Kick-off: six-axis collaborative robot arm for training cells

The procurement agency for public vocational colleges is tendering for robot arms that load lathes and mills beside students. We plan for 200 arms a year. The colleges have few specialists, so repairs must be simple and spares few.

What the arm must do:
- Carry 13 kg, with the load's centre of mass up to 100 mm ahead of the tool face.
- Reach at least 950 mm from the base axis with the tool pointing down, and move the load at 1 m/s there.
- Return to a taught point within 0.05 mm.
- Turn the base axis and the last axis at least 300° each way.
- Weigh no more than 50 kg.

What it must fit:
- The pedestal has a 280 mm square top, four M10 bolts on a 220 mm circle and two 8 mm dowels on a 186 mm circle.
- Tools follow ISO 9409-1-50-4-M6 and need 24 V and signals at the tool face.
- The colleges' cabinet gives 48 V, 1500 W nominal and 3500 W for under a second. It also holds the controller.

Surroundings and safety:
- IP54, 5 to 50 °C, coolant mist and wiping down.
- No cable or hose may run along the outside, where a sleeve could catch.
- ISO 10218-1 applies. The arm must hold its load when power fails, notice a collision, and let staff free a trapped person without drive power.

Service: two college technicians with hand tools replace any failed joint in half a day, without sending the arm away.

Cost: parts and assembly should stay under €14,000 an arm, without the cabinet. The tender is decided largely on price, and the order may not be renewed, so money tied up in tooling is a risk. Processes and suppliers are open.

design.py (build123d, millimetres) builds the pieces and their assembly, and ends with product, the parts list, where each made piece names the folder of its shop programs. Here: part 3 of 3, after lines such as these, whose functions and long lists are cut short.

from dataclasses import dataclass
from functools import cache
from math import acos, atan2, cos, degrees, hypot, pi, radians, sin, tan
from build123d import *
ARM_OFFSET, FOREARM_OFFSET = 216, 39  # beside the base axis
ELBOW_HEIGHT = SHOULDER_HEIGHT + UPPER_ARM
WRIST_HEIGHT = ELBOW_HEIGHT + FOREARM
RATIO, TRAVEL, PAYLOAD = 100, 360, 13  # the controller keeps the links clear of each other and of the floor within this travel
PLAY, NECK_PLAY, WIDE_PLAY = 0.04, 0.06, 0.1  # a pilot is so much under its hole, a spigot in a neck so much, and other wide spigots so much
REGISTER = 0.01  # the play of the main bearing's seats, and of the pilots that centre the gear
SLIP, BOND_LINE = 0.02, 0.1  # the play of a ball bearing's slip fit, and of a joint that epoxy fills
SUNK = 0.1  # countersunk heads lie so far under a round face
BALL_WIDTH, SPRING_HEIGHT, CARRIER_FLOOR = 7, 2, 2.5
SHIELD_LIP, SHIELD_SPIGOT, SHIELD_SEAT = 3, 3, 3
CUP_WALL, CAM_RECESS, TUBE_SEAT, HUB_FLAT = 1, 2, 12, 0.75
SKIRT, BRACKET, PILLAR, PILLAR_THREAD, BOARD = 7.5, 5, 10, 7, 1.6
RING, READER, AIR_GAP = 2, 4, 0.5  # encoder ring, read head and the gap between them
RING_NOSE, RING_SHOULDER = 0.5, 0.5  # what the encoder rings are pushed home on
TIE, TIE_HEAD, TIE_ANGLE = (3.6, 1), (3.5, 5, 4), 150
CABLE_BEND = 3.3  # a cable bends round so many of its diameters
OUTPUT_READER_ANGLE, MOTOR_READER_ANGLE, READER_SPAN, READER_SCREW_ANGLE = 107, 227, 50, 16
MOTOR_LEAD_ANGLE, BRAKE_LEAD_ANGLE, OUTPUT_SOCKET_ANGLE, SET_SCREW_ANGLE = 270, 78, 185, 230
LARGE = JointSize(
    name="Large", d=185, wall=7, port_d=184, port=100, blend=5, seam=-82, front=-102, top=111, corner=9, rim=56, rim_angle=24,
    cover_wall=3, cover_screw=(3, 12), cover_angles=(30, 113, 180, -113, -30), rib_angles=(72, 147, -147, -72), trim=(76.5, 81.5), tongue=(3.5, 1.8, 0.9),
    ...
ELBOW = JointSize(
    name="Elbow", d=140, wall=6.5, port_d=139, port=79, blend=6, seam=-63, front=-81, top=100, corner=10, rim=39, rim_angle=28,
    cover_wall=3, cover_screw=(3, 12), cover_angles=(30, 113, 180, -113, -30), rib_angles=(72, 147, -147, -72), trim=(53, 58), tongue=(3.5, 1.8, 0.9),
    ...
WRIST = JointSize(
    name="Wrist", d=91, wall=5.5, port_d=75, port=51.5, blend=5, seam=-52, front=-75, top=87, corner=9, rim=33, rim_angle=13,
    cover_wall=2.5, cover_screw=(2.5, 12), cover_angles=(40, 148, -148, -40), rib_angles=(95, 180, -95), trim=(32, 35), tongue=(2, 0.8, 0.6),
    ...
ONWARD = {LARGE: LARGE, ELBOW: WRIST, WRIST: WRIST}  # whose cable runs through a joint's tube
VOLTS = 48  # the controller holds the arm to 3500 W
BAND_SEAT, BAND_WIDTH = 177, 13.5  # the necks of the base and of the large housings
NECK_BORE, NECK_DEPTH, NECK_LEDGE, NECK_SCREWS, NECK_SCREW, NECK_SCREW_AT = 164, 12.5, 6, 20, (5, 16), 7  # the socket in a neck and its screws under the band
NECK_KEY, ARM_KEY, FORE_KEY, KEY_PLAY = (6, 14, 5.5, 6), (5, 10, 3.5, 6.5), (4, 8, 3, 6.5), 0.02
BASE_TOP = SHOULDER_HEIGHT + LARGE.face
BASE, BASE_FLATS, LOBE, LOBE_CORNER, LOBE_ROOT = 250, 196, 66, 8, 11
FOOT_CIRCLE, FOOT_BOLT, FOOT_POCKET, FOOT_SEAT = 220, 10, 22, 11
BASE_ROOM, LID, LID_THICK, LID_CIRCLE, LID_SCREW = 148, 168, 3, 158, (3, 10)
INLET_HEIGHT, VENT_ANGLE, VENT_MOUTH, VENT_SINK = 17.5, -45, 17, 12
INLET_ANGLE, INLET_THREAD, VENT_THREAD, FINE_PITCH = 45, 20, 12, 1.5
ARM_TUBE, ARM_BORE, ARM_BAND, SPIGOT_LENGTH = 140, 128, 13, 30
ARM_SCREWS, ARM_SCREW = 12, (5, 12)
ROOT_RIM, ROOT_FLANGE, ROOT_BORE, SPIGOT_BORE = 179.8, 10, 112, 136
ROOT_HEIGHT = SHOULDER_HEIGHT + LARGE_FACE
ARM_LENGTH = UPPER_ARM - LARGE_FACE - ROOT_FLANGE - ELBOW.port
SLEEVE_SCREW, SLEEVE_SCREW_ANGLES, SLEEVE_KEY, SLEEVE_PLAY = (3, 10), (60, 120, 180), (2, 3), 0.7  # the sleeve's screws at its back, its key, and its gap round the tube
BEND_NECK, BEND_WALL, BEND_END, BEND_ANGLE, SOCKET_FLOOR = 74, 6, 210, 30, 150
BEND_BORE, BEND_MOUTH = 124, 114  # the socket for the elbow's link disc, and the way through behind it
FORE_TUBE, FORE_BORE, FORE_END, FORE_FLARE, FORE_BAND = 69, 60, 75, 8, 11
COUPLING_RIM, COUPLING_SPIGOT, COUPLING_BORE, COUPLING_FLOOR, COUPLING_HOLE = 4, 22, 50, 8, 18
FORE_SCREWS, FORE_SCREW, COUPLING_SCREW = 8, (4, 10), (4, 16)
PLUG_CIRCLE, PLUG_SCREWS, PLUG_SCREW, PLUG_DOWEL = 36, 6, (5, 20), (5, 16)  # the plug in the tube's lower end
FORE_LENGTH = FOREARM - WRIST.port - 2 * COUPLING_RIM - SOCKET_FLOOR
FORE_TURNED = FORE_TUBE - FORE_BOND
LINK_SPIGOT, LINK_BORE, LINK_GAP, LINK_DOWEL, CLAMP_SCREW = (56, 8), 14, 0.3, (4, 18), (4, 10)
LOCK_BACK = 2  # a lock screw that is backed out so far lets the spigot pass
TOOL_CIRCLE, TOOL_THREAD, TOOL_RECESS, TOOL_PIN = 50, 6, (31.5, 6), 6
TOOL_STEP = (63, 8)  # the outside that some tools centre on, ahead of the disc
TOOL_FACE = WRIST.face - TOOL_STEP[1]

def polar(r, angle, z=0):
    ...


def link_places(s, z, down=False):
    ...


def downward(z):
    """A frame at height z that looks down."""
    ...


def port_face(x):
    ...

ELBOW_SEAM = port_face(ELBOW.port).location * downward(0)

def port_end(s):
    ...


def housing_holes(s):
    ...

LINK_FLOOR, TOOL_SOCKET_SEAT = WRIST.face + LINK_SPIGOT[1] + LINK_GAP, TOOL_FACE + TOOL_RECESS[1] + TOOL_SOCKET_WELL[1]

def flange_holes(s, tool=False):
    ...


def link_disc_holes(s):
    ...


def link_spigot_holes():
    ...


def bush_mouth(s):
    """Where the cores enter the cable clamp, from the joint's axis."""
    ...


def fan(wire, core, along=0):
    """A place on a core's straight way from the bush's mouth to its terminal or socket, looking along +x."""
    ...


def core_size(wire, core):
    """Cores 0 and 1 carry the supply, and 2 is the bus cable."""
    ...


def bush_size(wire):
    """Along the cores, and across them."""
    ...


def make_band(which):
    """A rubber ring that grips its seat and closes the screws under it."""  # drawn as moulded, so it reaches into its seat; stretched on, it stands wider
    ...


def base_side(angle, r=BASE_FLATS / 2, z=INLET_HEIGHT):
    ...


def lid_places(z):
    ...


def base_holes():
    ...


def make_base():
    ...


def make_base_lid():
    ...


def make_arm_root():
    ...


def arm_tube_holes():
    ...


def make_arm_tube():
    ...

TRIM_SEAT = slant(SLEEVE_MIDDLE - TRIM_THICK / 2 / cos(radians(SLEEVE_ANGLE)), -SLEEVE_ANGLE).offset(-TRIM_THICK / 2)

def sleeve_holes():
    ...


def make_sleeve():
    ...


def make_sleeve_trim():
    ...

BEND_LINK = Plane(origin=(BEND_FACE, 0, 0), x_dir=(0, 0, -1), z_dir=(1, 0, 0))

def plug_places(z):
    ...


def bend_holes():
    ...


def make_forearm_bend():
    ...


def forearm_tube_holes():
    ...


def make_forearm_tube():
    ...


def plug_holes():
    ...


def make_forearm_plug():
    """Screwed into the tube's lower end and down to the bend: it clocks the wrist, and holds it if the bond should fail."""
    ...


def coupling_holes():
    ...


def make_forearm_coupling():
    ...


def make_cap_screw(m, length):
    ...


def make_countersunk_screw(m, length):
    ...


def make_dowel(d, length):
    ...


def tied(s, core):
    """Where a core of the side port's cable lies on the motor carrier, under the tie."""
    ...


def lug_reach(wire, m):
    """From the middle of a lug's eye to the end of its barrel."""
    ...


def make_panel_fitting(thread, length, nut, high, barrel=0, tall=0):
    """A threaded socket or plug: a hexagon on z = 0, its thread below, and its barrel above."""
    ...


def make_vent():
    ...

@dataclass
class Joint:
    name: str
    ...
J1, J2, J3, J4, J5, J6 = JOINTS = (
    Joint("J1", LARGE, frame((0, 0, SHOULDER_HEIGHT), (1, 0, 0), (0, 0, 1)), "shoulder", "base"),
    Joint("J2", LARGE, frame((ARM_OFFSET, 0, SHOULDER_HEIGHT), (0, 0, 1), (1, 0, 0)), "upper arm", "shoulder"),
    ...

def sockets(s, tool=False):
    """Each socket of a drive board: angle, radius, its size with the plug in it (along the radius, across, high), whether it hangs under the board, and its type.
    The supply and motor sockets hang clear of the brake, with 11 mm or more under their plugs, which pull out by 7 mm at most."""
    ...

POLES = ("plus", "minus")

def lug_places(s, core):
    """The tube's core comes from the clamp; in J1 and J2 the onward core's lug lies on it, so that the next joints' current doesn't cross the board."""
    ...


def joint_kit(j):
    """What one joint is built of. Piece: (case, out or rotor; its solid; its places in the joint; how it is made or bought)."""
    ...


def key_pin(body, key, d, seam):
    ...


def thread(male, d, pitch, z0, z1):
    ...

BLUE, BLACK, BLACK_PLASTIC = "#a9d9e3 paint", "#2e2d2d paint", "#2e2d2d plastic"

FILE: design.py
def link_kit():
    """The pieces between the joints. Piece: (body; its solid; its places in the product; how it is made or bought)."""
    made = lambda folder, material, finish: dict(folder=folder, material=material, finish=finish)
    sunk = lambda body, size, places: (body, make_countersunk_screw(*size), places, dict(bought="ISO10642 M{}x{}".format(*size)))
    caps = lambda body, size, places: (body, make_cap_screw(*size), places, dict(bought="ISO4762 M{}x{}".format(*size)))
    dowel = lambda body, size, place: (body, make_dowel(*size), [place], dict(bought="ISO2338 {}x{}".format(*size)))
    root = Pos(ARM_OFFSET, 0, ROOT_HEIGHT)
    arm = root * Pos(0, 0, ROOT_FLANGE)
    bend = Pos(FOREARM_OFFSET, 0, ELBOW_HEIGHT)
    plug = bend * Pos(0, 0, SOCKET_FLOOR)
    fore, coupling = plug * Pos(0, 0, COUPLING_RIM), Pos(FOREARM_OFFSET, 0, WRIST_HEIGHT - WRIST.port)
    heads = lambda holes, place: [place * at * Pos(0, 0, -SUNK) for pattern in holes for at in pattern.places]
    band = made("large_band", "rubber EPDM", "#2e2d2d rubber")
    return {
        "Base": ("base", make_base(), [Location()], made("base", "aluminium 6061-T6", BLACK)),
        "Base lid": ("base", make_base_lid(), [Pos(0, 0, 0.5)], made("base_lid", "aluminium 5052-H32", "aluminium")),
        "Lid screw": sunk("base", LID_SCREW, lid_places(0.5)),
        "Inlet socket": ("base", make_panel_fitting(INLET_THREAD, 12, 25, 4, 23, 18), [base_side(INLET_ANGLE)], dict(
            bought="M23 hybrid panel socket with potted leads, 48 V 80 A on two 40 A contacts a pole, earth and 6 signal contacts", grams=70, finish="blackened steel", material="brass C360", threads=[thread(True, INLET_THREAD, FINE_PITCH, 0, -12)])),
        "Vent plug": ("base", make_vent(), [base_side(VENT_ANGLE, BASE_FLATS / 2 - VENT_SINK)], dict(
            bought="membrane vent plug M12x1.5, hexagon socket", grams=4, finish="black plastic", material="PA6", threads=[thread(True, VENT_THREAD, FINE_PITCH, 0, -8)])),
        "Base band": ("base", make_band("large"), [Pos(0, 0, BASE_TOP - BAND_WIDTH)], band),
        "Shoulder band": ("shoulder", make_band("large"), [J1.frame * port_face(LARGE.port).location], band),
        "Sleeve band": ("upper arm", make_band("large"), [J2.frame * port_face(LARGE.port).location], band),
        "Arm root": ("upper arm", make_arm_root(), [root], made("arm_root", "aluminium 6061-T6", "aluminium")),
        "Root key pin": key_pin("upper arm", NECK_KEY, NECK_BORE, root),
        "Arm foot key pin": key_pin("upper arm", ARM_KEY, ARM_BORE, root * downward(ROOT_FLANGE)),
        "Arm head key pin": key_pin("upper arm", ARM_KEY, ARM_BORE, J3.frame * ELBOW_SEAM),
        "Base screw": sunk("base", NECK_SCREW, heads(base_holes()["neck"], Location())),
        "Shoulder screw": sunk("shoulder", NECK_SCREW, heads(housing_holes(LARGE)["port"], J1.frame)),
        "Root screw": sunk("upper arm", NECK_SCREW, heads(housing_holes(LARGE)["port"], J2.frame)),
        "Arm tube": ("upper arm", make_arm_tube(), [arm], made("arm_tube", "aluminium 6061-T6", BLUE)),
        "Arm foot screw": sunk("upper arm", ARM_SCREW, heads(arm_tube_holes()[:1], arm)),
        "Arm head screw": sunk("upper arm", ARM_SCREW, heads(arm_tube_holes()[1:], arm)),
        "Sleeve": ("upper arm", make_sleeve(), [root], made("sleeve", "PC-ABS", BLACK_PLASTIC)),
        "Sleeve screw": sunk("upper arm", SLEEVE_SCREW, heads(sleeve_holes(), root)),
        "Sleeve trim": ("upper arm", make_sleeve_trim(), [root * TRIM_SEAT.location], made("sleeve_trim", "acrylic", "white plastic")),
        "Elbow band": ("upper arm", make_band("elbow"), [arm * Pos(0, 0, ARM_LENGTH - ARM_BAND)], band | dict(folder="elbow_band")),
        "Forearm bend": ("forearm", make_forearm_bend(), [bend], made("forearm_bend", "aluminium A356", BLACK)),
        "Bend screw": sunk("forearm", NECK_SCREW, heads(bend_holes()["neck"], bend)),
        "Bend band": ("forearm", make_band("elbow"), [bend * BEND_LINK.offset(-ARM_BAND).location], band | dict(folder="elbow_band")),
        "Forearm tube": ("forearm", make_forearm_tube(), [fore], made("forearm_tube", "aluminium 6061-T6", BLUE)),
        "Forearm plug": ("forearm", make_forearm_plug(), [plug], made("forearm_plug", "aluminium 6061-T6", "aluminium")),
        "Plug key pin": key_pin("forearm", FORE_KEY, FORE_BORE + 2, plug * downward(COUPLING_RIM)),
        "Plug dowel": dowel("forearm", PLUG_DOWEL, plug * Pos(PLUG_CIRCLE / 2, 0, -PLUG_DOWEL[1] / 2)),
        "Plug side screw": sunk("forearm", FORE_SCREW, heads(forearm_tube_holes()[1:], fore)),
        "Plug screw": caps("forearm", PLUG_SCREW, [plug * at for at in plug_places(COUPLING_FLOOR)]),
        "Coupling key pin": key_pin("forearm", FORE_KEY, FORE_BORE + 2, coupling * Pos(0, 0, -COUPLING_RIM)),
        "Forearm coupling": ("forearm", make_forearm_coupling(), [coupling], made("forearm_coupling", "aluminium 6061-T6", BLUE)),
        "Coupling dowel": dowel("forearm", WRIST.dowel, coupling * Pos(-WRIST.link_circle / 2, 0, -WRIST.dowel[1] / 2)),
        "Coupling screw": caps("forearm", COUPLING_SCREW, [coupling * at for at in link_places(WRIST, -COUPLING_FLOOR, down=True)]),
        "Forearm screw": sunk("forearm", FORE_SCREW, heads(forearm_tube_holes()[:1], fore)),
        "Wrist band": ("forearm", make_band("wrist"), [fore * Pos(0, 0, FORE_LENGTH - FORE_BAND)], band | dict(folder="wrist_band"))}


@dataclass
class Copy:
    name: str
    piece: str
    body: str
    joint: Joint | None
    solid: Part
    place: Location
    source: dict


@cache
def all_copies():
    copies, count = [], {}
    for j, kit in [(None, link_kit()), *((j, joint_kit(j)) for j in JOINTS)]:
        for piece, (side, solid, places, source) in kit.items():
            body = dict(case=j.case, out=j.out, rotor=f"{j.name} rotor")[side] if j else side
            for place in places:
                count[piece] = count.get(piece, 0) + 1
                copies.append(Copy(f"{piece}-{count[piece]}", piece, body, j, solid, j.frame * place if j else place, source))
    return copies


def placed(piece):
    return [c.place * c.solid for c in all_copies() if c.piece == piece]


def named(piece, j=None):
    """The names of a piece's copies; with a joint, of those in that joint."""
    if j is J6:
        piece = {"drive board": "Tool drive board", "output flange": "Tool flange"}.get(piece, piece)
    return [c.name for c in all_copies() if c.joint is j and c.piece in (piece, f"{j.size.name} {piece}" if j else piece)]


def one(piece, j=None):
    return named(piece, j)[0]


# ================================================================ cables
def at(j, body, p, way):
    return [body, j.point(Vector(p)), j.way(Vector(way).normalized())]


def backward(points):
    return [[body, p, [-v for v in way]] for body, p, way in reversed(points)]


def lane(s, core):
    """Where the two power cores (0, 1) and the bus cable (2) lie side by side in a port."""
    return (-1.45 * s.power, -0.4 * s.power, 0.2 * s.power + s.bus / 2)[core]


def rise(s, core):
    """Where a core leaves the cable tube and begins its bend toward the clamp."""
    wire = ONWARD[s]
    bend = CABLE_BEND * core_size(wire, core)
    return Vector(min(bush_mouth(s) - bend, 3 if core < 2 else -1), (-1, 1, 0)[core] * 0.9 * wire.power, s.board_top + s.jaw[1] - bend)


def slack(j, core):
    """Up the cable tube the cores lie loose, wound half a turn out and back: that is the length which a turn either way takes up."""
    s, wire, points = j.size, ONWARD[j.size], []
    start, end = s.face + 4 if j is not J6 else TOOL_SOCKET_SEAT + 5, rise(s, core).Z
    out = polar(s.tube[0] / 2 - core_size(wire, core) / 2 - 0.7, (-60, 60, 180)[core])
    for share in (0.25, 0.5, 0.75):
        place = out.rotate(Axis.Z, 180 * sin(pi * share) ** 2)
        rate = pi * pi * sin(2 * pi * share) / (end - start)
        points.append(at(j, j.case, place + Vector(0, 0, start + share * (end - start)), (-place.Y * rate, place.X * rate, 1)))
    return points


def tube_way(j, core):
    """Through a joint's cable tube and over into the clamp on its board, then straight on to its lug or plug."""
    s, wire = j.size, ONWARD[j.size]
    mouth = Pos(bush_mouth(s), 0, s.board_top + s.jaw[1]) * fan(wire, core)
    way, through = Plane(mouth).x_dir, bush_size(wire)[0] / cos(radians(wire.fan[1] * (core < 2)))
    if core == 2:
        _, r, (length, _, height), *_ = sockets(s, j is J6)["tool lead socket" if j is J6 else "tube bus socket"]
        end = Vector(r - length / 2 + 1.5, 0, s.board_top + height - 1)
    else:
        end = barrel_end(s, core, 0)
    return [*slack(j, core), at(j, j.case, rise(s, core), (0, 0, 1)), at(j, j.case, mouth.position, way), at(j, j.case, mouth.position + way * through, way), at(j, j.case, end, way)]


def barrel_end(s, core, lug):
    wire = ONWARD[s]
    return (lug_places(s, core)[lug] * Pos(lug_reach(wire, wire.studs[core]) - 0.5, 0, wire.lug[0] / 2)).position


def port_way(j, core):
    """From the socket under a joint's board, or from its terminal and down past its rim, under the tie on its motor, to the face of its side port."""
    s, down, out = j.size, (0, 0, -1), (1, 0, 0)
    tie, bend, level = tied(s, core), CABLE_BEND * core_size(s, core), 12 if s is ELBOW else 1
    if s is LARGE and core < 2:
        lug, way = barrel_end(s, core, 1), Plane(lug_places(s, core)[1]).x_dir
        start = [at(j, j.case, lug, way), at(j, j.case, lug + way * bend - Vector(0, 0, bend), down)]
    else:
        angle, r, (_, width, height), *_ = sockets(s)["port bus socket" if core == 2 else "port power socket"]
        start = [at(j, j.case, polar(r, angle, s.board_face - height) + polar((-0.23, 0.23, 0)[core] * width, angle + 90), down)]
    y = lane(s, core) if s is WRIST else tie.Y
    return [*start, at(j, j.case, tie + Vector(0, 0, TIE[0] / 2), down), at(j, j.case, tie - Vector(0, 0, TIE[0] / 2), down),
            at(j, j.case, (tie.X + 0.8, y, level + bend), down), at(j, j.case, (tie.X + 0.8 + bend, y, level), out), at(j, j.case, (port_end(s) + 4, lane(s, core), level), out)]


def trunk(core):
    """One core of the harness, in lengths from the inlet socket from board to board. Each length that twists is gripped at both ends: in a cable clamp, and under a tie or in the inlet's potting."""
    y, inward = lane(LARGE, core), polar(-1, INLET_ANGLE)
    across = polar(y, INLET_ANGLE + 90)
    inlet = [["base", list(polar(BASE_FLATS / 2 - 12, INLET_ANGLE, INLET_HEIGHT) + across), list(inward)], ["base", list(polar(25, INLET_ANGLE, INLET_HEIGHT) + across), list(inward)],
             ["base", list(across + Vector(0, 0, INLET_HEIGHT + 25)), [0, 0, 1]], ["base", list(across + Vector(0, 0, BASE_TOP + 5)), [0, 0, 1]]]
    y = lane(WRIST, core)
    forearm = [at(J3, "forearm", (0, y, ELBOW.face + 5), (0, 0, -1)), ["forearm", [FOREARM_OFFSET + 60, y, ELBOW_HEIGHT], [-1, 0, 0]],
               ["forearm", [FOREARM_OFFSET, y, ELBOW_HEIGHT + 70], [0, 0, 1]], ["forearm", [FOREARM_OFFSET, y, WRIST_HEIGHT - 120], [0, 0, 1]]]
    lengths = [(LARGE, inlet + tube_way(J1, core)), (LARGE, port_way(J1, core) + tube_way(J2, core)), (ELBOW, port_way(J2, core) + backward(port_way(J3, core))),
               (WRIST, backward(tube_way(J3, core)) + forearm + backward(port_way(J4, core))),
               (WRIST, backward(port_way(J5, core) + tube_way(J4, core))), (WRIST, backward(port_way(J6, core) + tube_way(J5, core)))]
    return [dict(d=core_size(wire, core), finish=("red rubber", "black rubber", "violet rubber")[core], through=points) for wire, points in lengths]


def tool_lead():
    """The eight-core lead from the socket in the tool flange, through J6's tube, to the last board."""
    return dict(d=WRIST.bus, finish="grey rubber", through=[at(J6, J6.out, (0, 0, TOOL_SOCKET_SEAT + 5), (0, 0, 1)), *tube_way(J6, 2)])

def joint_leads(j):
    """From the board to the motor's three phases and its thermistor, the brake and the two read heads."""
    s, up, plugs = j.size, (0, 0, 1), sockets(j.size)
    p = lambda r, angle, z, way, aside=0: at(j, j.case, polar(r, angle, z) + polar(aside, angle + 90), way)
    plug = lambda piece, aside=0: p(plugs[piece][1], plugs[piece][0], s.board_face - plugs[piece][2][2], up, aside)
    lead = lambda d, finish, *points: dict(d=d, finish=finish, through=list(points))
    r, brake, hole = plugs["motor socket"][1], s.brake[0] / 2, s.lead_hole[1]
    phases = [lead(s.phase, "orange rubber", p(hole, MOTOR_LEAD_ANGLE, s.stack_back + s.winding, up, k * s.phase), p(hole, MOTOR_LEAD_ANGLE, s.brake_face + 0.5, up, k * s.phase),
                   plug("motor socket", k * 0.3 * plugs["motor socket"][2][1])) for k in (-1, 0, 1)]
    sensor = [lead(0.6, "white rubber", p(hole + s.phase / 2 + 0.5, MOTOR_LEAD_ANGLE, s.stack_back + s.winding, up, k), p(hole + s.phase / 2 + 0.5, MOTOR_LEAD_ANGLE, s.brake_face + 0.5, up, k),
                   plug("thermistor socket", k)) for k in (-0.4, 0.4)]
    coil = [lead(1.2, finish, p(brake, BRAKE_LEAD_ANGLE, s.brake_face + 3, polar(1, BRAKE_LEAD_ANGLE), k), p(brake + 5.5, BRAKE_LEAD_ANGLE, s.brake_face + 8.5, up, k), plug("brake socket", k))
            for k, finish in ((-0.7, "red rubber"), (0.7, "black rubber"))]
    a, b, z = OUTPUT_READER_ANGLE, OUTPUT_SOCKET_ANGLE, s.bracket_back + READER / 2
    heads = []
    for k, d, finish in ((-1.1, 0.6, "red rubber"), (0, 1.4, "grey rubber"), (1.1, 0.6, "black rubber")):
        heads += [lead(d, finish, p(s.reader[1], MOTOR_READER_ANGLE, s.brake_back + SKIRT - READER / 2, polar(1, MOTOR_READER_ANGLE), k), plug("motor encoder socket", k)),
                  lead(d, finish, p(s.reader[1], a, z, polar(1, a), k), p(r - k, a + 14, z - 1, polar(1, a + 104, -0.3)), p(r - k, (a + b) / 2, z - 4, polar(1, (a + b) / 2 + 90, -0.15)),
                       p(r - k, b - (13 if s is WRIST else 8), z - 6.5, polar(1, b + 80)), plug("output encoder socket", k))]
    return [*phases, *sensor, *coil, *heads]


# ================================================================ order of assembly
def put(names, way=None, travel=0):
    return dict(put=names, **({"from": list(way), "travel": travel} if way else {}))


def from_outside(piece, j=None):
    """Radial screws and pins, one by one."""
    names = named(piece, j)
    return [put([c.name], [round(v, 4) for v in Plane(c.place).z_dir], 20) for c in all_copies() if c.name in names]


def built(name, *steps, way=None, travel=0):
    """A group that is built on the bench, and then put in."""
    return [dict(group=name, steps=list(steps)), put([f"@{name}"], way, travel)]


def in_joint(j):
    """The ways to a joint's rear and front, a travel that clears it, and what gives the names of its copies."""
    return j.way(0, 0, 1), j.way(0, 0, -1), j.size.top - j.size.face + 20, lambda *pieces: [name for piece in pieces for name in named(piece, j)]


def head_steps(j):
    """The empty housing with its output: flange, main bearing, seal, bearing ring and cable tube."""
    rear, front, far, n = in_joint(j)
    pack = [put(n("output flange")), *from_outside("lock screw, thread lock", j),
            *built(f"{j.name} sealed ring", put(n("bearing ring")), put(n("output seal"), front, 20), way=rear, travel=50),
            put(n("main bearing inner ring", "main bearing outer ring"), rear, 40), put(n("clamp ring"), rear, 20), put(n("keeper screw", "clamp screw"), rear, 20)]
    pack += [put(n("dowel"), front, 20)] if j.size is not WRIST else []
    return [put(n("housing")), put(n("O-ring"), front, 20),  # greased, and stretched onto the nose
            *built(f"{j.name} output", *pack, put(n("cable tube"), rear, 20), way=front, travel=far), put(n("ring screw"), front, 40),
            *([*built(f"{j.name} disc", put(n("link disc")), *from_outside("key pin", j), way=front, travel=20), put(n("link screw"), rear, far)] if j.size is not WRIST else [])]


def drive_steps(j):
    """From the flexspline to the board, all through the open rear; they come out the same way, with the housing left on the arm."""
    (rear, front, far, n), plugs = in_joint(j), sockets(j.size, j is J6)
    group = lambda name, *steps: built(f"{j.name} {name}", *steps, way=rear, travel=far)
    rings = lambda piece: n(f"{piece} inner ring", f"{piece} outer ring")
    poles = lambda piece: n(*(f"{pole} {piece}" for pole in POLES))
    jaws, bushes, lugs = n("cable clamp"), n("cable bush"), poles("lug")
    wiring = [*(put([lug], rear, far) for lug in lugs), put(poles("terminal screw"), rear, far)] if lugs else [put(n("Tool socket"), front, 20)]
    return [put(n("flexspline"), rear, far), put(n("flexspline screw, thread lock"), rear, far), put(n("circular spline"), rear, far),
            *group("rotor unit", put(n("front shield")), put(n("input seal"), front, 20), put(rings("front bearing"), rear, 20), put(n("bearing retainer"), rear, 20), put(n("retainer screw, thread lock"), rear, 20),
                   *built(f"{j.name} shaft", put(n("rotor shaft")), put(n("tube seal"), front, 10), put(n("rotor"), rear, 90),
                          put(rings("rear bearing"), rear, 50), way=rear, travel=30),  # each bearing is pressed or backed on its inner ring
                   put(n("seal sleeve"), front, 20), put(n("wave generator"), front, 20), put(n("wave generator screw, thread lock"), front, 30)),
            put(n("gear screw"), rear, far),
            *group("stator unit", put(n("motor carrier")), put(n("preload washer"), front, 70), put(n("stator"), front, 60)),
            put(n("carrier screw"), rear, far), dict(put=n("cable tie"), in_place="tied"), put(n("brake", "brake hub"), rear, far),
            put(n("encoder shim"), rear, far), put(n("motor encoder ring"), rear, far), *from_outside("motor set screw, thread lock", j),  # the shim is picked by a depth gauge, from the brake's back to the shaft's shoulder
            *group("encoder unit", put(n("encoder bracket")), put(rings("tube bearing"), rear, 10), put(n("motor encoder head"), front, 15), put(n("read head screw")[:2], front, 15),
                   put(n("output encoder head"), rear, 10), put(n("read head screw")[2:], rear, 15)),
            put(n("bracket screw"), rear, far), put(n("pillar"), rear, far), put(n("output encoder ring"), rear, far), *from_outside("output set screw, thread lock", j),
            *group("board", put(n("drive board")), put(n(*[p for p in plugs if plugs[p][3]]), front, 20), put(n(*[p for p in plugs if not plugs[p][3]]) + poles("terminal"), rear, 20)),
            put(n("board screw"), rear, far), *group("lower jaw", put(jaws[:1]), put(bushes[:1], rear, 10)), *wiring,
            *group("upper jaw", put(jaws[1:]), put(bushes[1:], front, 10)), put(n("cable clamp screw"), rear, far)]


def module(j):
    return [*head_steps(j), *drive_steps(j)]


def wrist_link(j, module_steps):
    """The next wrist joint, whole and tested, gets j's spigot and is pushed into j's flange, where the lock screws wait backed out.
    They are tightened crosswise through the collar's keyholes and given wicking thread lock, the second set with j turned."""
    rear, front, _, n = in_joint(j)
    screws = n("lock screw, thread lock")
    backed = {c.name: [round(LOCK_BACK * v, 4) for v in Plane(c.place).z_dir] for c in all_copies() if c.name in screws}
    bench, push = built(f"after {j.name}", *module_steps, put(n("dowel"), rear, 20), put(n("link spigot"), rear, 20), put(n("link screw"), rear, 20), way=front, travel=30)
    return [bench, push | dict(aside=backed)]


def cover_steps(j):
    rear, _, far, n = in_joint(j)
    return [put(n("cover gasket"), rear, far), *built(f"{j.name} cover", put(n("cover")), put(n("trim ring"), rear, 10), way=rear, travel=far), put(n("cover screw"), rear, far)]


def rubber(names):
    return dict(put=names, in_place="opened")  # a band waits beside its seat, and is rolled over the screws' heads


def order():
    """Every screw but those of the covers and the sleeve goes in with medium thread lock, which also closes its hole.
    The faces of the circular splines, the link faces, the necks' ledges and the base lid get liquid gasket, the front shields' rims thermal paste, and the gears their grease.
    The gear screws are tightened while the rotor turns slowly. The cable ties and clamps are drawn tight once the cores lie in them."""
    up, down, right, left = (0, 0, 1), (0, 0, -1), (1, 0, 0), (-1, 0, 0)
    return [
        *built("foot", put(named("Base")), put(named("Inlet socket"), polar(1, INLET_ANGLE), 30), put(named("Vent plug"), polar(1, VENT_ANGLE), 30),
               put(named("Base lid"), down, 10), put(named("Lid screw"), down, 15)),
        *built("shoulder", *built("J1", *module(J1)),
               *built("J2", *module(J2),
                      *built("root", put(named("Arm root")), *from_outside("Root key pin"), *from_outside("Arm foot key pin"), way=up, travel=20), *from_outside("Root screw"), rubber(named("Sleeve band")), way=right, travel=30),
               *from_outside("Shoulder screw"), rubber(named("Shoulder band")), way=up, travel=30),
        *from_outside("Base screw"), rubber(named("Base band")),
        put(named("Arm tube"), up, 40), *from_outside("Arm foot screw"),
        *built("trimmed sleeve", put(named("Sleeve")), put(named("Sleeve trim"), up, 10), way=up, travel=ARM_LENGTH + 20), *from_outside("Sleeve screw"),
        *built("elbow", *module(J3), *from_outside("Arm head key pin"), way=up, travel=60), *from_outside("Arm head screw"), rubber(named("Elbow band")),
        *built("forearm", put(named("Forearm bend")),
               *built("plugged tube", put(named("Forearm plug")), put(named("Plug dowel"), down, 20), *from_outside("Plug key pin"), put(named("Forearm tube"), up, 30), *from_outside("Plug side screw"), way=up, travel=100),
               put(named("Plug screw"), up, FORE_LENGTH + 30), way=left, travel=20), *from_outside("Bend screw"), rubber(named("Bend band")),
        *built("J4", *module(J4), put(named("Coupling dowel"), down, 20), put(named("Forearm coupling"), down, 20), put(named("Coupling screw"), down, 40), *from_outside("Coupling key pin"), way=up, travel=60),
        *from_outside("Forearm screw"), rubber(named("Wrist band")), *wrist_link(J4, module(J5)), *wrist_link(J5, module(J6)),
        *(step for j in JOINTS for step in cover_steps(j))]  # once the cables are plugged in, with all joints at 0


def joins(j):
    pairs = [("output seal", "bearing ring", "press"), ("input seal", "front shield", "press"), ("tube seal", "rotor shaft", "press"), ("cable tie", "motor carrier", "tie"), ("cable tube", "output flange", "press"),
             ("front bearing inner ring", "rotor shaft", "press"), ("rear bearing inner ring", "rotor shaft", "press"),
             *([("dowel", "output flange", "press"), ("key pin", "link disc", "press")] if j.size is not WRIST else []),
             *((f"{pole} terminal", "drive board", "solder") for pole in POLES if j is not J6), ("tube bearing outer ring", "encoder bracket", "glue"),  # retaining compound
             ("stator", "motor carrier", "glue"), ("rotor", "rotor shaft", "glue"), ("trim ring", "cover", "glue"),
             *((piece, "drive board", "solder") for piece in sockets(j.size, j is J6))]  # each socket is drawn as one with its plug, which pulls out
    return [[one(a, j), one(b, j), how] for a, b, how in pairs]


def spot(d, z, end):
    """A point at diameter d and height z of a piece, or of the frame end in it."""
    return [round(v, 3) for v in (end * Pos(0, d / 2, z)).position]


def skin(d, z, size, end=Location(), **more):
    return {"at": spot(d, z, end), "size": size, **more}


def face(d, z, place=0.03):
    return {"at": [0, d / 2, z], "place": place}


def pin_holes(patterns, size="H7", position=0.04):
    """A dowel's holes: their two positions and the pilot's play add up to less than the play of the loose one."""
    return [{"at": [round(v, 3) for v in (at * Pos(0, 0, -2)).position], "size": size, "position": position} for h in patterns for at in h.places]


def drawing(*features, datums=(), end=Location()):
    return {"general": "ISO 2768-mK", "features": list(features), **({"datums": [spot(d, z, end) for d, z in datums]} if datums else {})}


def tolerances(s):
    """The sizes of a joint that are held closer than the general tolerance: all fits and seal seats, the dowels' places, what clamps the bearings, and what sets the encoders' air gaps."""
    main, seat, true, port = s.main_front + s.main[2] / 2, s.cup_face - TUBE_SEAT / 2, dict(position=0.025), port_face(port_end(s)).location
    ball, rear_ball, lip, nose = s.shield_back - BALL_WIDTH / 2, s.carrier_wall + BALL_WIDTH / 2, s.spline_back - SHIELD_LIP / 2, s.gland_front - 2
    flange = [skin(s.main[0] - REGISTER, main, "js6"), skin(s.boss[1], seat, "JS6", **true), face(s.main[0] + 3, s.main_front), face(s.main[0] - 3, s.flange_step), skin(s.seal[0], s.seal_back - 1.5, "h9", ra=0.4)]
    on_bearing = ((s.main[0] + 3, s.main_front), (s.main[0] - REGISTER, main))
    if s is WRIST:
        side_port = [skin(s.pilot, -2, "H7", port), *pin_holes(housing_holes(s)["port"][1:])]
        link = [skin(LINK_SPIGOT[0], LINK_FLOOR - 1, "JS7", **true), *pin_holes(flange_holes(s)["front"], "H10")]
    else:
        side_port = [skin(NECK_BORE, -3, "JS7", port) if s is LARGE else skin(ARM_BORE - WIDE_PLAY, -3, "js8", port)]
        link = [skin(s.pilot - PLAY, s.face - 1.5, "js7", **true), *pin_holes(flange_holes(s)["front"])]
    held = {
        "housing": drawing(skin(s.main[1] + REGISTER, main, "JS6"), skin(s.spline_pilot[0], s.spline_face - 1.5, "H6", position=s.gear_true), face(s.main[1] - 3, s.main_back, 0.025),
                           face(s.d - 2, s.seam, 0.05), face(s.spline_pilot[0] + 2, s.spline_face), skin(s.nose - WIDE_PLAY, nose, "js8", position=0.05), skin(s.motor_bore, s.bore_floor + 3, "H9", position=0.1),
                           *side_port, datums=((s.main[1] - 3, s.main_back), (s.main[1] + REGISTER, main))),
        "output flange": drawing(*flange, *link, datums=on_bearing),
        "bearing ring": drawing(face(s.d - 2, s.ring_back), skin(s.nose, nose, "JS8"), skin(s.gland, s.gland_front + 1, "JS8", position=0.05), skin(s.seal[1], s.seal_back - 2, "H8", position=0.05),
                                datums=((s.main[1] - 2, s.main_front), (s.nose, nose))),
        "cable tube": drawing(skin(s.boss[1] + s.tube_tight, seat, "js6"), skin(s.boss[1] - REGISTER, s.cup_face + 1, "h6", **true), skin(s.tube[1] - PLAY, s.shaft_nose, "js7", ra=0.4)),
        "front shield": drawing(skin(s.spline[0], lip, "H6"), skin(s.front_ball[1] + SLIP, ball, "JS6", **true), face(s.front_ball[1] - 2, s.ball_front), face(s.shield - 2, s.carrier_face),
                                face(s.front_ball[1] + 2, s.spigot_top), skin(s.motor_seal[1], s.spline_back + 2, "H8", position=0.05), skin(s.shield_rim, s.spline_back + 2, "js9"),
                                skin(s.stator_seat - PLAY, s.carrier_face + 1, "js7"), datums=((s.spline[0] - 4, s.spline_back), (s.spline[0], lip))),
        "seal sleeve": drawing(skin(s.track, s.cam_back + 2, "h8", ra=0.4), skin(s.front_journal + SLIP, s.cam_back + 2, "JS6"), face(s.track - 3, s.ball_front, 0.02), datums=((s.track - 3, s.cam_back),)),
        "motor carrier": drawing(skin(s.rear_ball[1] + SLIP, rear_ball, "JS6", **true), face(s.carrier - 3, s.brake_face), skin(s.stator_seat, s.shield_back, "JS7"), skin(s.brake_pilot - PLAY, s.brake_face + 0.4, "js7"),
                                 datums=((s.shield - 2, s.carrier_face), (s.stator_seat, s.shield_back))),
        "rotor shaft": drawing(skin(s.front_journal, ball, "js5"), skin(s.rear_journal, rear_ball, "js5"), {"at": [s.hub_seat / 2 - RING_SHOULDER / 2, 0, s.ring_shoulder], "place": 0.05},
                               face(s.front_journal - 2, s.shaft_nose), skin(s.tube_seal[1], s.shaft_nose + 1.5, "H8"), skin(s.rotor_seat - PLAY, s.stack_front + 5, "js7"),
                               *(skin(d, z, "js7", Rot(0, 0, -90)) for d, z in ((s.hub_seat, s.hub_front + 5), (s.ring_journal, s.shaft_end - 2))), datums=((s.front_journal + 2, s.shield_back), (s.front_journal, ball))),
        "encoder bracket": drawing(face(s.bracket - 2, s.bracket_back), face(s.skirt_bore - 4, s.brake_back + SKIRT), skin(s.skirt_bore, s.brake_back + 2, "H7"),
                                   skin(s.tube_ball[1] + SLIP, s.bracket_back - 2, "JS7"), face(s.tube_ball[1] - 1, s.bracket_back - s.tube_ball[2]), datums=((s.bracket - 2, s.brake_back),))}
    if s is WRIST:
        held["link spigot"] = drawing(skin(LINK_SPIGOT[0] - PLAY, LINK_FLOOR - 1.5, "js7"), skin(s.pilot - PLAY, s.face - 1, "js7", **true), *pin_holes(link_spigot_holes()["top"][1:], "H10"),
                                      datums=((LINK_SPIGOT[0] - 4, s.face), (LINK_SPIGOT[0] - PLAY, LINK_FLOOR - 1.5)))
    else:
        held["link disc"] = drawing(skin((NECK_BORE if s is LARGE else BEND_BORE) - NECK_PLAY, -2, "js7"), skin(s.pilot, -2, "JS7"), *pin_holes(link_disc_holes(s)["top"][1:], "H10"), datums=((s.pilot + 8, 0), (s.pilot, -2)))
    tool = {"Tool flange": drawing(*flange, skin(TOOL_RECESS[0], TOOL_FACE + TOOL_RECESS[1] / 2, "H7"), skin(TOOL_STEP[0], s.face - 3, "h8"), *pin_holes(flange_holes(s, True)["front"][-1:], position=0.05), datums=on_bearing)}
    return {f"{s.name} {piece}": sizes for piece, sizes in held.items()} | (tool if s is WRIST else {})


def link_tolerances():
    """The spigots and sockets between the joints. A neck's screws close so little play, and then clamp it on its spigot."""
    fore = FORE_BORE + 2
    return {"Base": drawing(skin(NECK_BORE, BASE_TOP - 3, "JS7")),
            "Arm root": drawing(skin(NECK_BORE - NECK_PLAY, -2, "js7"), skin(ARM_BORE - WIDE_PLAY, ROOT_FLANGE + 3, "js8")),
            "Arm tube": drawing(*(skin(ARM_BORE, z, "JS8") for z in (3, ARM_LENGTH - 2))),
            "Forearm bend": drawing(skin(BEND_BORE, -2, "JS7", BEND_LINK.location), skin(FORE_TUBE, SOCKET_FLOOR + 10, "H8"), *pin_holes(bend_holes()["socket"][1:], "H10", 0.1),
                                    datums=((FORE_TUBE - 20, SOCKET_FLOOR), (FORE_TUBE, SOCKET_FLOOR + 10))),
            "Forearm tube": drawing(*(skin(fore, z, "JS7") for z in (3, FORE_LENGTH - 2)), skin(FORE_TURNED, 30, "js9")),
            "Forearm plug": drawing(skin(fore - PLAY, COUPLING_RIM + 3, "js7"), skin(FORE_TURNED, COUPLING_RIM - 1, "js9"), *pin_holes(plug_holes()["under"][1:], position=0.1),
                                    datums=((fore - 8, 0), (fore - PLAY, COUPLING_RIM + 3))),
            "Forearm coupling": drawing(skin(fore - PLAY, -COUPLING_RIM - 2, "js7"), skin(WRIST.pilot - PLAY, 1, "js7"), *pin_holes(coupling_holes()["top"][1:], "H10"), datums=((fore, 0), (WRIST.pilot - PLAY, 1)))}


if __name__ == "__main__":
    assembly = Compound(children=[
        *placed("Base"),  # Base
        *placed("Base lid"),  # Base lid
        *placed("Lid screw"),  # Lid screw
        *placed("Inlet socket"),  # Inlet socket
        *placed("Vent plug"),  # Vent plug
        *placed("Base band"),  # Base band
        *placed("Shoulder band"),  # Shoulder band
        *placed("Sleeve band"),  # Sleeve band
        *placed("Arm root"),  # Arm root
        *placed("Root key pin"),  # Root key pin
        *placed("Arm foot key pin"),  # Arm foot key pin
        *placed("Arm head key pin"),  # Arm head key pin
        *placed("Base screw"),  # Base screw
        *placed("Shoulder screw"),  # Shoulder screw
        *placed("Root screw"),  # Root screw
        *placed("Arm tube"),  # Arm tube
        *placed("Arm foot screw"),  # Arm foot screw
        *placed("Arm head screw"),  # Arm head screw
        *placed("Sleeve"),  # Sleeve
        *placed("Sleeve screw"),  # Sleeve screw
        *placed("Sleeve trim"),  # Sleeve trim
        *placed("Elbow band"),  # Elbow band
        *placed("Forearm bend"),  # Forearm bend
        *placed("Bend screw"),  # Bend screw
        *placed("Bend band"),  # Bend band
        *placed("Forearm tube"),  # Forearm tube
        *placed("Forearm plug"),  # Forearm plug
        *placed("Plug key pin"),  # Plug key pin
        *placed("Plug dowel"),  # Plug dowel
        *placed("Plug side screw"),  # Plug side screw
        *placed("Plug screw"),  # Plug screw
        *placed("Coupling key pin"),  # Coupling key pin
        *placed("Forearm coupling"),  # Forearm coupling
        *placed("Coupling dowel"),  # Coupling dowel
        *placed("Coupling screw"),  # Coupling screw
        *placed("Forearm screw"),  # Forearm screw
        *placed("Wrist band"),  # Wrist band
        *placed("Large housing"),  # Large housing
        *placed("Large bearing ring"),  # Large bearing ring
        *placed("Large ring screw"),  # Large ring screw
        *placed("Large O-ring"),  # Large O-ring
        *placed("Large output seal"),  # Large output seal
        *placed("Large main bearing inner ring"),  # Large main bearing inner ring
        *placed("Large main bearing outer ring"),  # Large main bearing outer ring
        *placed("Large output flange"),  # Large output flange
        *placed("Large clamp ring"),  # Large clamp ring
        *placed("Large cable tube"),  # Large cable tube
        *placed("Large flexspline"),  # Large flexspline
        *placed("Large flexspline screw, thread lock"),  # Large flexspline screw, thread lock
        *placed("Large circular spline"),  # Large circular spline
        *placed("Large wave generator"),  # Large wave generator
        *placed("Large wave generator screw, thread lock"),  # Large wave generator screw, thread lock
        *placed("Large front shield"),  # Large front shield
        *placed("Large gear screw"),  # Large gear screw
        *placed("Large input seal"),  # Large input seal
        *placed("Large seal sleeve"),  # Large seal sleeve
        *placed("Large bearing retainer"),  # Large bearing retainer
        *placed("Large retainer screw, thread lock"),  # Large retainer screw, thread lock
        *placed("Large tube seal"),  # Large tube seal
        *placed("Large front bearing inner ring"),  # Large front bearing inner ring
        *placed("Large front bearing outer ring"),  # Large front bearing outer ring
        *placed("Large rear bearing inner ring"),  # Large rear bearing inner ring
        *placed("Large rear bearing outer ring"),  # Large rear bearing outer ring
        *placed("Large rotor shaft"),  # Large rotor shaft
        *placed("Large rotor"),  # Large rotor
        *placed("Large stator"),  # Large stator
        *placed("Large motor carrier"),  # Large motor carrier
        *placed("Large carrier screw"),  # Large carrier screw
        *placed("Large preload washer"),  # Large preload washer
        *placed("Large brake"),  # Large brake
        *placed("Large brake hub"),  # Large brake hub
        *placed("Large encoder shim"),  # Large encoder shim
        *placed("Large motor encoder ring"),  # Large motor encoder ring
        *placed("Large motor set screw, thread lock"),  # Large motor set screw, thread lock
        *placed("Large motor encoder head"),  # Large motor encoder head
        *placed("Large output encoder ring"),  # Large output encoder ring
        *placed("Large output set screw, thread lock"),  # Large output set screw, thread lock
        *placed("Large output encoder head"),  # Large output encoder head
        *placed("Large read head screw"),  # Large read head screw
        *placed("Large encoder bracket"),  # Large encoder bracket
        *placed("Large bracket screw"),  # Large bracket screw
        *placed("Large tube bearing inner ring"),  # Large tube bearing inner ring
        *placed("Large tube bearing outer ring"),  # Large tube bearing outer ring
        *placed("Large pillar"),  # Large pillar
        *placed("Large drive board"),  # Large drive board
        *placed("Large cable clamp"),  # Large cable clamp
        *placed("Large cable bush"),  # Large cable bush
        *placed("Large cable clamp screw"),  # Large cable clamp screw
        *placed("Large cable tie"),  # Large cable tie
        *placed("Large board screw"),  # Large board screw
        *placed("Large cover gasket"),  # Large cover gasket
        *placed("Large cover"),  # Large cover
        *placed("Large cover screw"),  # Large cover screw
        *placed("Large trim ring"),  # Large trim ring
        *placed("Large keeper screw"),  # Large keeper screw
        *placed("Large link screw"),  # Large link screw
        *placed("Large dowel"),  # Large dowel
        *placed("Large link disc"),  # Large link disc
        *placed("Large key pin"),  # Large key pin
        *placed("Large plus terminal"),  # Large plus terminal
        *placed("Large plus lug"),  # Large plus lug
        *placed("Large plus terminal screw"),  # Large plus terminal screw
        *placed("Large minus terminal"),  # Large minus terminal
        *placed("Large minus lug"),  # Large minus lug
        *placed("Large minus terminal screw"),  # Large minus terminal screw
        *placed("Large tube bus socket"),  # Large tube bus socket
        *placed("Large port bus socket"),  # Large port bus socket
        *placed("Large motor socket"),  # Large motor socket
        *placed("Large thermistor socket"),  # Large thermistor socket
        *placed("Large brake socket"),  # Large brake socket
        *placed("Large motor encoder socket"),  # Large motor encoder socket
        *placed("Large output encoder socket"),  # Large output encoder socket
        *placed("Elbow housing"),  # Elbow housing
        *placed("Elbow bearing ring"),  # Elbow bearing ring
        *placed("Elbow ring screw"),  # Elbow ring screw
        *placed("Elbow O-ring"),  # Elbow O-ring
        *placed("Elbow output seal"),  # Elbow output seal
        *placed("Elbow main bearing inner ring"),  # Elbow main bearing inner ring
        *placed("Elbow main bearing outer ring"),  # Elbow main bearing outer ring
        *placed("Elbow output flange"),  # Elbow output flange
        *placed("Elbow clamp ring"),  # Elbow clamp ring
        *placed("Elbow cable tube"),  # Elbow cable tube
        *placed("Elbow flexspline"),  # Elbow flexspline
        *placed("Elbow flexspline screw, thread lock"),  # Elbow flexspline screw, thread lock
        *placed("Elbow circular spline"),  # Elbow circular spline
        *placed("Elbow wave generator"),  # Elbow wave generator
        *placed("Elbow wave generator screw, thread lock"),  # Elbow wave generator screw, thread lock
        *placed("Elbow front shield"),  # Elbow front shield
        *placed("Elbow gear screw"),  # Elbow gear screw
        *placed("Elbow input seal"),  # Elbow input seal
        *placed("Elbow seal sleeve"),  # Elbow seal sleeve
        *placed("Elbow bearing retainer"),  # Elbow bearing retainer
        *placed("Elbow retainer screw, thread lock"),  # Elbow retainer screw, thread lock
        *placed("Elbow tube seal"),  # Elbow tube seal
        *placed("Elbow front bearing inner ring"),  # Elbow front bearing inner ring
        *placed("Elbow front bearing outer ring"),  # Elbow front bearing outer ring
        *placed("Elbow rear bearing inner ring"),  # Elbow rear bearing inner ring
        *placed("Elbow rear bearing outer ring"),  # Elbow rear bearing outer ring
        *placed("Elbow rotor shaft"),  # Elbow rotor shaft
        *placed("Elbow rotor"),  # Elbow rotor
        *placed("Elbow stator"),  # Elbow stator
        *placed("Elbow motor carrier"),  # Elbow motor carrier
        *placed("Elbow carrier screw"),  # Elbow carrier screw
        *placed("Elbow preload washer"),  # Elbow preload washer
        *placed("Elbow brake"),  # Elbow brake
        *placed("Elbow brake hub"),  # Elbow brake hub
        *placed("Elbow encoder shim"),  # Elbow encoder shim
        *placed("Elbow motor encoder ring"),  # Elbow motor encoder ring
        *placed("Elbow motor set screw, thread lock"),  # Elbow motor set screw, thread lock
        *placed("Elbow motor encoder head"),  # Elbow motor encoder head
        *placed("Elbow output encoder ring"),  # Elbow output encoder ring
        *placed("Elbow output set screw, thread lock"),  # Elbow output set screw, thread lock
        *placed("Elbow output encoder head"),  # Elbow output encoder head
        *placed("Elbow read head screw"),  # Elbow read head screw
        *placed("Elbow encoder bracket"),  # Elbow encoder bracket
        *placed("Elbow bracket screw"),  # Elbow bracket screw
        *placed("Elbow tube bearing inner ring"),  # Elbow tube bearing inner ring
        *placed("Elbow tube bearing outer ring"),  # Elbow tube bearing outer ring
        *placed("Elbow pillar"),  # Elbow pillar
        *placed("Elbow drive board"),  # Elbow drive board
        *placed("Elbow cable clamp"),  # Elbow cable clamp
        *placed("Elbow cable bush"),  # Elbow cable bush
        *placed("Elbow cable clamp screw"),  # Elbow cable clamp screw
        *placed("Elbow cable tie"),  # Elbow cable tie
        *placed("Elbow board screw"),  # Elbow board screw
        *placed("Elbow cover gasket"),  # Elbow cover gasket
        *placed("Elbow cover"),  # Elbow cover
        *placed("Elbow cover screw"),  # Elbow cover screw
        *placed("Elbow trim ring"),  # Elbow trim ring
        *placed("Elbow keeper screw"),  # Elbow keeper screw
        *placed("Elbow link screw"),  # Elbow link screw
        *placed("Elbow dowel"),  # Elbow dowel
        *placed("Elbow link disc"),  # Elbow link disc
        *placed("Elbow key pin"),  # Elbow key pin
        *placed("Elbow plus terminal"),  # Elbow plus terminal
        *placed("Elbow plus lug"),  # Elbow plus lug
        *placed("Elbow plus terminal screw"),  # Elbow plus terminal screw
        *placed("Elbow minus terminal"),  # Elbow minus terminal
        *placed("Elbow minus lug"),  # Elbow minus lug
        *placed("Elbow minus terminal screw"),  # Elbow minus terminal screw
        *placed("Elbow tube bus socket"),  # Elbow tube bus socket
        *placed("Elbow port power socket"),  # Elbow port power socket
        *placed("Elbow port bus socket"),  # Elbow port bus socket
        *placed("Elbow motor socket"),  # Elbow motor socket
        *placed("Elbow thermistor socket"),  # Elbow thermistor socket
        *placed("Elbow brake socket"),  # Elbow brake socket
        *placed("Elbow motor encoder socket"),  # Elbow motor encoder socket
        *placed("Elbow output encoder socket"),  # Elbow output encoder socket
        *placed("Wrist housing"),  # Wrist housing
        *placed("Wrist bearing ring"),  # Wrist bearing ring
        *placed("Wrist ring screw"),  # Wrist ring screw
        *placed("Wrist O-ring"),  # Wrist O-ring
        *placed("Wrist output seal"),  # Wrist output seal
        *placed("Wrist main bearing inner ring"),  # Wrist main bearing inner ring
        *placed("Wrist main bearing outer ring"),  # Wrist main bearing outer ring
        *placed("Wrist output flange"),  # Wrist output flange
        *placed("Wrist clamp ring"),  # Wrist clamp ring
        *placed("Wrist cable tube"),  # Wrist cable tube
        *placed("Wrist flexspline"),  # Wrist flexspline
        *placed("Wrist flexspline screw, thread lock"),  # Wrist flexspline screw, thread lock
        *placed("Wrist circular spline"),  # Wrist circular spline
        *placed("Wrist wave generator"),  # Wrist wave generator
        *placed("Wrist wave generator screw, thread lock"),  # Wrist wave generator screw, thread lock
        *placed("Wrist front shield"),  # Wrist front shield
        *placed("Wrist gear screw"),  # Wrist gear screw
        *placed("Wrist input seal"),  # Wrist input seal
        *placed("Wrist seal sleeve"),  # Wrist seal sleeve
        *placed("Wrist bearing retainer"),  # Wrist bearing retainer
        *placed("Wrist retainer screw, thread lock"),  # Wrist retainer screw, thread lock
        *placed("Wrist tube seal"),  # Wrist tube seal
        *placed("Wrist front bearing inner ring"),  # Wrist front bearing inner ring
        *placed("Wrist front bearing outer ring"),  # Wrist front bearing outer ring
        *placed("Wrist rear bearing inner ring"),  # Wrist rear bearing inner ring
        *placed("Wrist rear bearing outer ring"),  # Wrist rear bearing outer ring
        *placed("Wrist rotor shaft"),  # Wrist rotor shaft
        *placed("Wrist rotor"),  # Wrist rotor
        *placed("Wrist stator"),  # Wrist stator
        *placed("Wrist motor carrier"),  # Wrist motor carrier
        *placed("Wrist carrier screw"),  # Wrist carrier screw
        *placed("Wrist preload washer"),  # Wrist preload washer
        *placed("Wrist brake"),  # Wrist brake
        *placed("Wrist brake hub"),  # Wrist brake hub
        *placed("Wrist encoder shim"),  # Wrist encoder shim
        *placed("Wrist motor encoder ring"),  # Wrist motor encoder ring
        *placed("Wrist motor set screw, thread lock"),  # Wrist motor set screw, thread lock
        *placed("Wrist motor encoder head"),  # Wrist motor encoder head
        *placed("Wrist output encoder ring"),  # Wrist output encoder ring
        *placed("Wrist output set screw, thread lock"),  # Wrist output set screw, thread lock
        *placed("Wrist output encoder head"),  # Wrist output encoder head
        *placed("Wrist read head screw"),  # Wrist read head screw
        *placed("Wrist encoder bracket"),  # Wrist encoder bracket
        *placed("Wrist bracket screw"),  # Wrist bracket screw
        *placed("Wrist tube bearing inner ring"),  # Wrist tube bearing inner ring
        *placed("Wrist tube bearing outer ring"),  # Wrist tube bearing outer ring
        *placed("Wrist pillar"),  # Wrist pillar
        *placed("Wrist drive board"),  # Wrist drive board
        *placed("Wrist cable clamp"),  # Wrist cable clamp
        *placed("Wrist cable bush"),  # Wrist cable bush
        *placed("Wrist cable clamp screw"),  # Wrist cable clamp screw
        *placed("Wrist cable tie"),  # Wrist cable tie
        *placed("Wrist board screw"),  # Wrist board screw
        *placed("Wrist cover gasket"),  # Wrist cover gasket
        *placed("Wrist cover"),  # Wrist cover
        *placed("Wrist cover screw"),  # Wrist cover screw
        *placed("Wrist trim ring"),  # Wrist trim ring
        *placed("Wrist clamp screw"),  # Wrist clamp screw
        *placed("Wrist link spigot"),  # Wrist link spigot
        *placed("Wrist link screw"),  # Wrist link screw
        *placed("Wrist dowel"),  # Wrist dowel
        *placed("Wrist lock screw, thread lock"),  # Wrist lock screw, thread lock
        *placed("Wrist plus terminal"),  # Wrist plus terminal
        *placed("Wrist plus lug"),  # Wrist plus lug
        *placed("Wrist plus terminal screw"),  # Wrist plus terminal screw
        *placed("Wrist minus terminal"),  # Wrist minus terminal
        *placed("Wrist minus lug"),  # Wrist minus lug
        *placed("Wrist minus terminal screw"),  # Wrist minus terminal screw
        *placed("Wrist tube bus socket"),  # Wrist tube bus socket
        *placed("Wrist port power socket"),  # Wrist port power socket
        *placed("Wrist port bus socket"),  # Wrist port bus socket
        *placed("Wrist motor socket"),  # Wrist motor socket
        *placed("Wrist thermistor socket"),  # Wrist thermistor socket
        *placed("Wrist brake socket"),  # Wrist brake socket
        *placed("Wrist motor encoder socket"),  # Wrist motor encoder socket
        *placed("Wrist output encoder socket"),  # Wrist output encoder socket
        *placed("Wrist tool lead socket"),  # Wrist tool lead socket
        *placed("Tool drive board"),  # Tool drive board
        *placed("Tool flange"),  # Tool flange
        *placed("Tool socket"),  # Tool socket
    ])

    AXES = {"J1": (0, 0, 1), "J2": (1, 0, 0), "J3": (1, 0, 0), "J4": (1, 0, 0), "J5": (0, 0, 1), "J6": (1, 0, 0)}
    carried = lambda j: j in (J1, J2)  # here the housing turns about its own output
    product = {
        "name": "Promobot M13 six-axis collaborative robot arm",
        "yearly": 200,
        "pieces": {c.piece: c.source for c in all_copies()},
        "bodies": {body: [c.name for c in all_copies() if c.body == body] for body in dict.fromkeys(c.body for c in all_copies())},
        "joins": [*(join for j in JOINTS for join in joins(j)),
                  ["Base band-1", "Base-1", "press"], ["Shoulder band-1", one("housing", J1), "press"], ["Sleeve band-1", one("housing", J2), "press"],
                  ["Elbow band-1", "Arm tube-1", "press"], ["Bend band-1", "Forearm bend-1", "press"], ["Wrist band-1", "Forearm tube-1", "press"],  # the bands hold by their stretch
                  ["Coupling dowel-1", one("housing", J4), "press"], [one("dowel", J4), one("housing", J5), "press"], [one("dowel", J5), one("housing", J6), "press"],
                  ["Plug dowel-1", "Forearm plug-1", "press"],
                  ["Root key pin-1", "Arm root-1", "press"], ["Arm foot key pin-1", "Arm root-1", "press"], ["Arm head key pin-1", "Elbow housing-1", "press"],
                  ["Plug key pin-1", "Forearm plug-1", "press"], ["Coupling key pin-1", "Forearm coupling-1", "press"],
                  ["Sleeve trim-1", "Sleeve-1", "glue"], ["Forearm tube-1", "Forearm bend-1", "glue"]],
        "joints": [*({"name": j.name, "type": "hinge", "on": j.out if carried(j) else j.case, "moves": j.case if carried(j) else j.out,
                      "at": j.point(0, 0, j.size.main_front + j.size.main[2] / 2), "axis": AXES[j.name], "range": [-TRAVEL, TRAVEL]} for j in JOINTS),
                   *({"name": f"{j.name} rotor", "type": "hinge", "on": j.case, "moves": f"{j.name} rotor", "at": j.point(0, 0, j.size.stack_front), "axis": AXES[j.name]} for j in JOINTS)],
        "couples": [{"follows": f"{j.name} rotor", "drive": j.name, "ratio": RATIO if carried(j) else -RATIO, "between": [one("wave generator", j), one("flexspline", j)], "unit": True} for j in JOINTS],
        # Rated is the motor's torque times the ratio, less about a quarter for friction. Torques and speeds are estimates.
        "drives": [{"joint": j.name, "by": [one("stator", j), one("rotor", j)], "rated": j.size.rated, "peak": j.size.peak, "speed": j.size.speed, "brake": True} for j in JOINTS],
        "tools": [{"on": "Tool flange-1", "at": J6.point(0, 0, TOOL_FACE), "payload_kg": PAYLOAD}],
        # Supply, all from the cabinet through the inlet socket; the 40 A breaker, the contactors, the braking resistor and the backup battery, which comes with the arm, are there. The socket's earth contact is joined to its shell, in the base's bare thread.
        #   48 V, 31 A nominal; the controller holds the sum of all joints to 73 A, for under a second. The red and black cores go from board to board: 6 mm2 to J3, lug on lug on the screw terminals
        #     of J1 and J2 and by an XT60 into J3 (44 A peak); then a 25 A fuse on J3's board and 1.5 mm2, from terminals to XT60 plugs, which bear more than the fuse (14 A at rated load, 24 A peak). On each board a 1 A fuse feeds the brake and the converters.
        #   24 V, 0.3 A, which the stop doesn't cut and the battery backs: it keeps controllers and encoders alive, so that they count turns.
        #   48 V, 0.2 A a brake, to release them: from the battery, fused at 0.5 A, and live only while the contactors are open and the pendant's release button is held.
        #   The violet bus cable has these two, the CAN pair and two enable lines (48 V, 9 mA each), and no return: the black core, which no contact breaks, is the only one, so no motor current can take a thin core.
        #     If it breaks, the joints beyond lose their enable lines and brake; the CAN transceivers stand 60 V.
        #   12 V, 0.3 A (gate drivers) and 3.3 V, 0.3 A (controller, encoders): from each board's own converters. 24 V, 0.8 A for the tool: from a fused converter on J6's board.
        # The stop button opens both enable lines and the contactors. Each line has a switch of its own in the gate drivers' supply, which also holds the brake open:
        #   either one takes the torque off and closes the brakes without the controller, and a suppressor diode ends the coil's current in a few milliseconds.
        # To move the arm without drive power (ISO 10218-1, 5.13) the release line feeds the coils past both. The joint chosen on the pendant, which the battery keeps alive too, opens its brake
        #   for as long as the button is held, and closes it again above 10 degrees a second, so that the arm can't fall.
        # Each joint's board drives its motor (three-phase bridge, orange leads: peaks of 46 A in J1 and J2, 24 A in J3, 10 A in a wrist) and reads its thermistor (white leads),
        # switches its brake (48 V, 0.2 A, then pulsed at half that; red and black leads) and reads its two encoders (each a red and a black lead, and a grey one with the four SPI cores).
        # J6's board also has the tool's two outputs, two inputs and two analogue inputs, which the grey lead takes through J6's tube to the socket in the flange.
        "cables": [*(cable for core in range(3) for cable in trunk(core)), *(lead for j in JOINTS for lead in joint_leads(j)), tool_lead()],
        "order": order(),
        "tolerances": tolerances(LARGE) | tolerances(ELBOW) | tolerances(WRIST) | link_tolerances(),
        "show": [{"move": {"J1": -60, "J2": 35, "J3": 70, "J4": -15, "J5": -90, "J6": -120}, "seconds": 1.4},
                 {"move": {"J2": 55, "J3": 75, "J4": -40, "J6": -180}, "seconds": 0.7},
                 {"move": {"J2": 25, "J3": 65, "J4": 0}, "seconds": 0.7},
                 {"move": {"J1": 70, "J6": 180}, "seconds": 3.2},
                 {"move": {"J2": 55, "J3": 75, "J4": -40}, "seconds": 0.7},
                 {"move": {"J1": 0, "J2": 0, "J3": 0, "J4": 0, "J5": 0, "J6": 0}, "seconds": 1.6}],
        "stands": False,
        "mounted": ["Base-1"],
        "spec": {"grams": 50000, "volts": VOLTS, "watts": 1500, "ip": 54, "celsius": [5, 50], "mates": [["Tool flange-1", f"PCD {TOOL_CIRCLE}"], ["Base-1", f"PCD {FOOT_CIRCLE}"]]},
    }
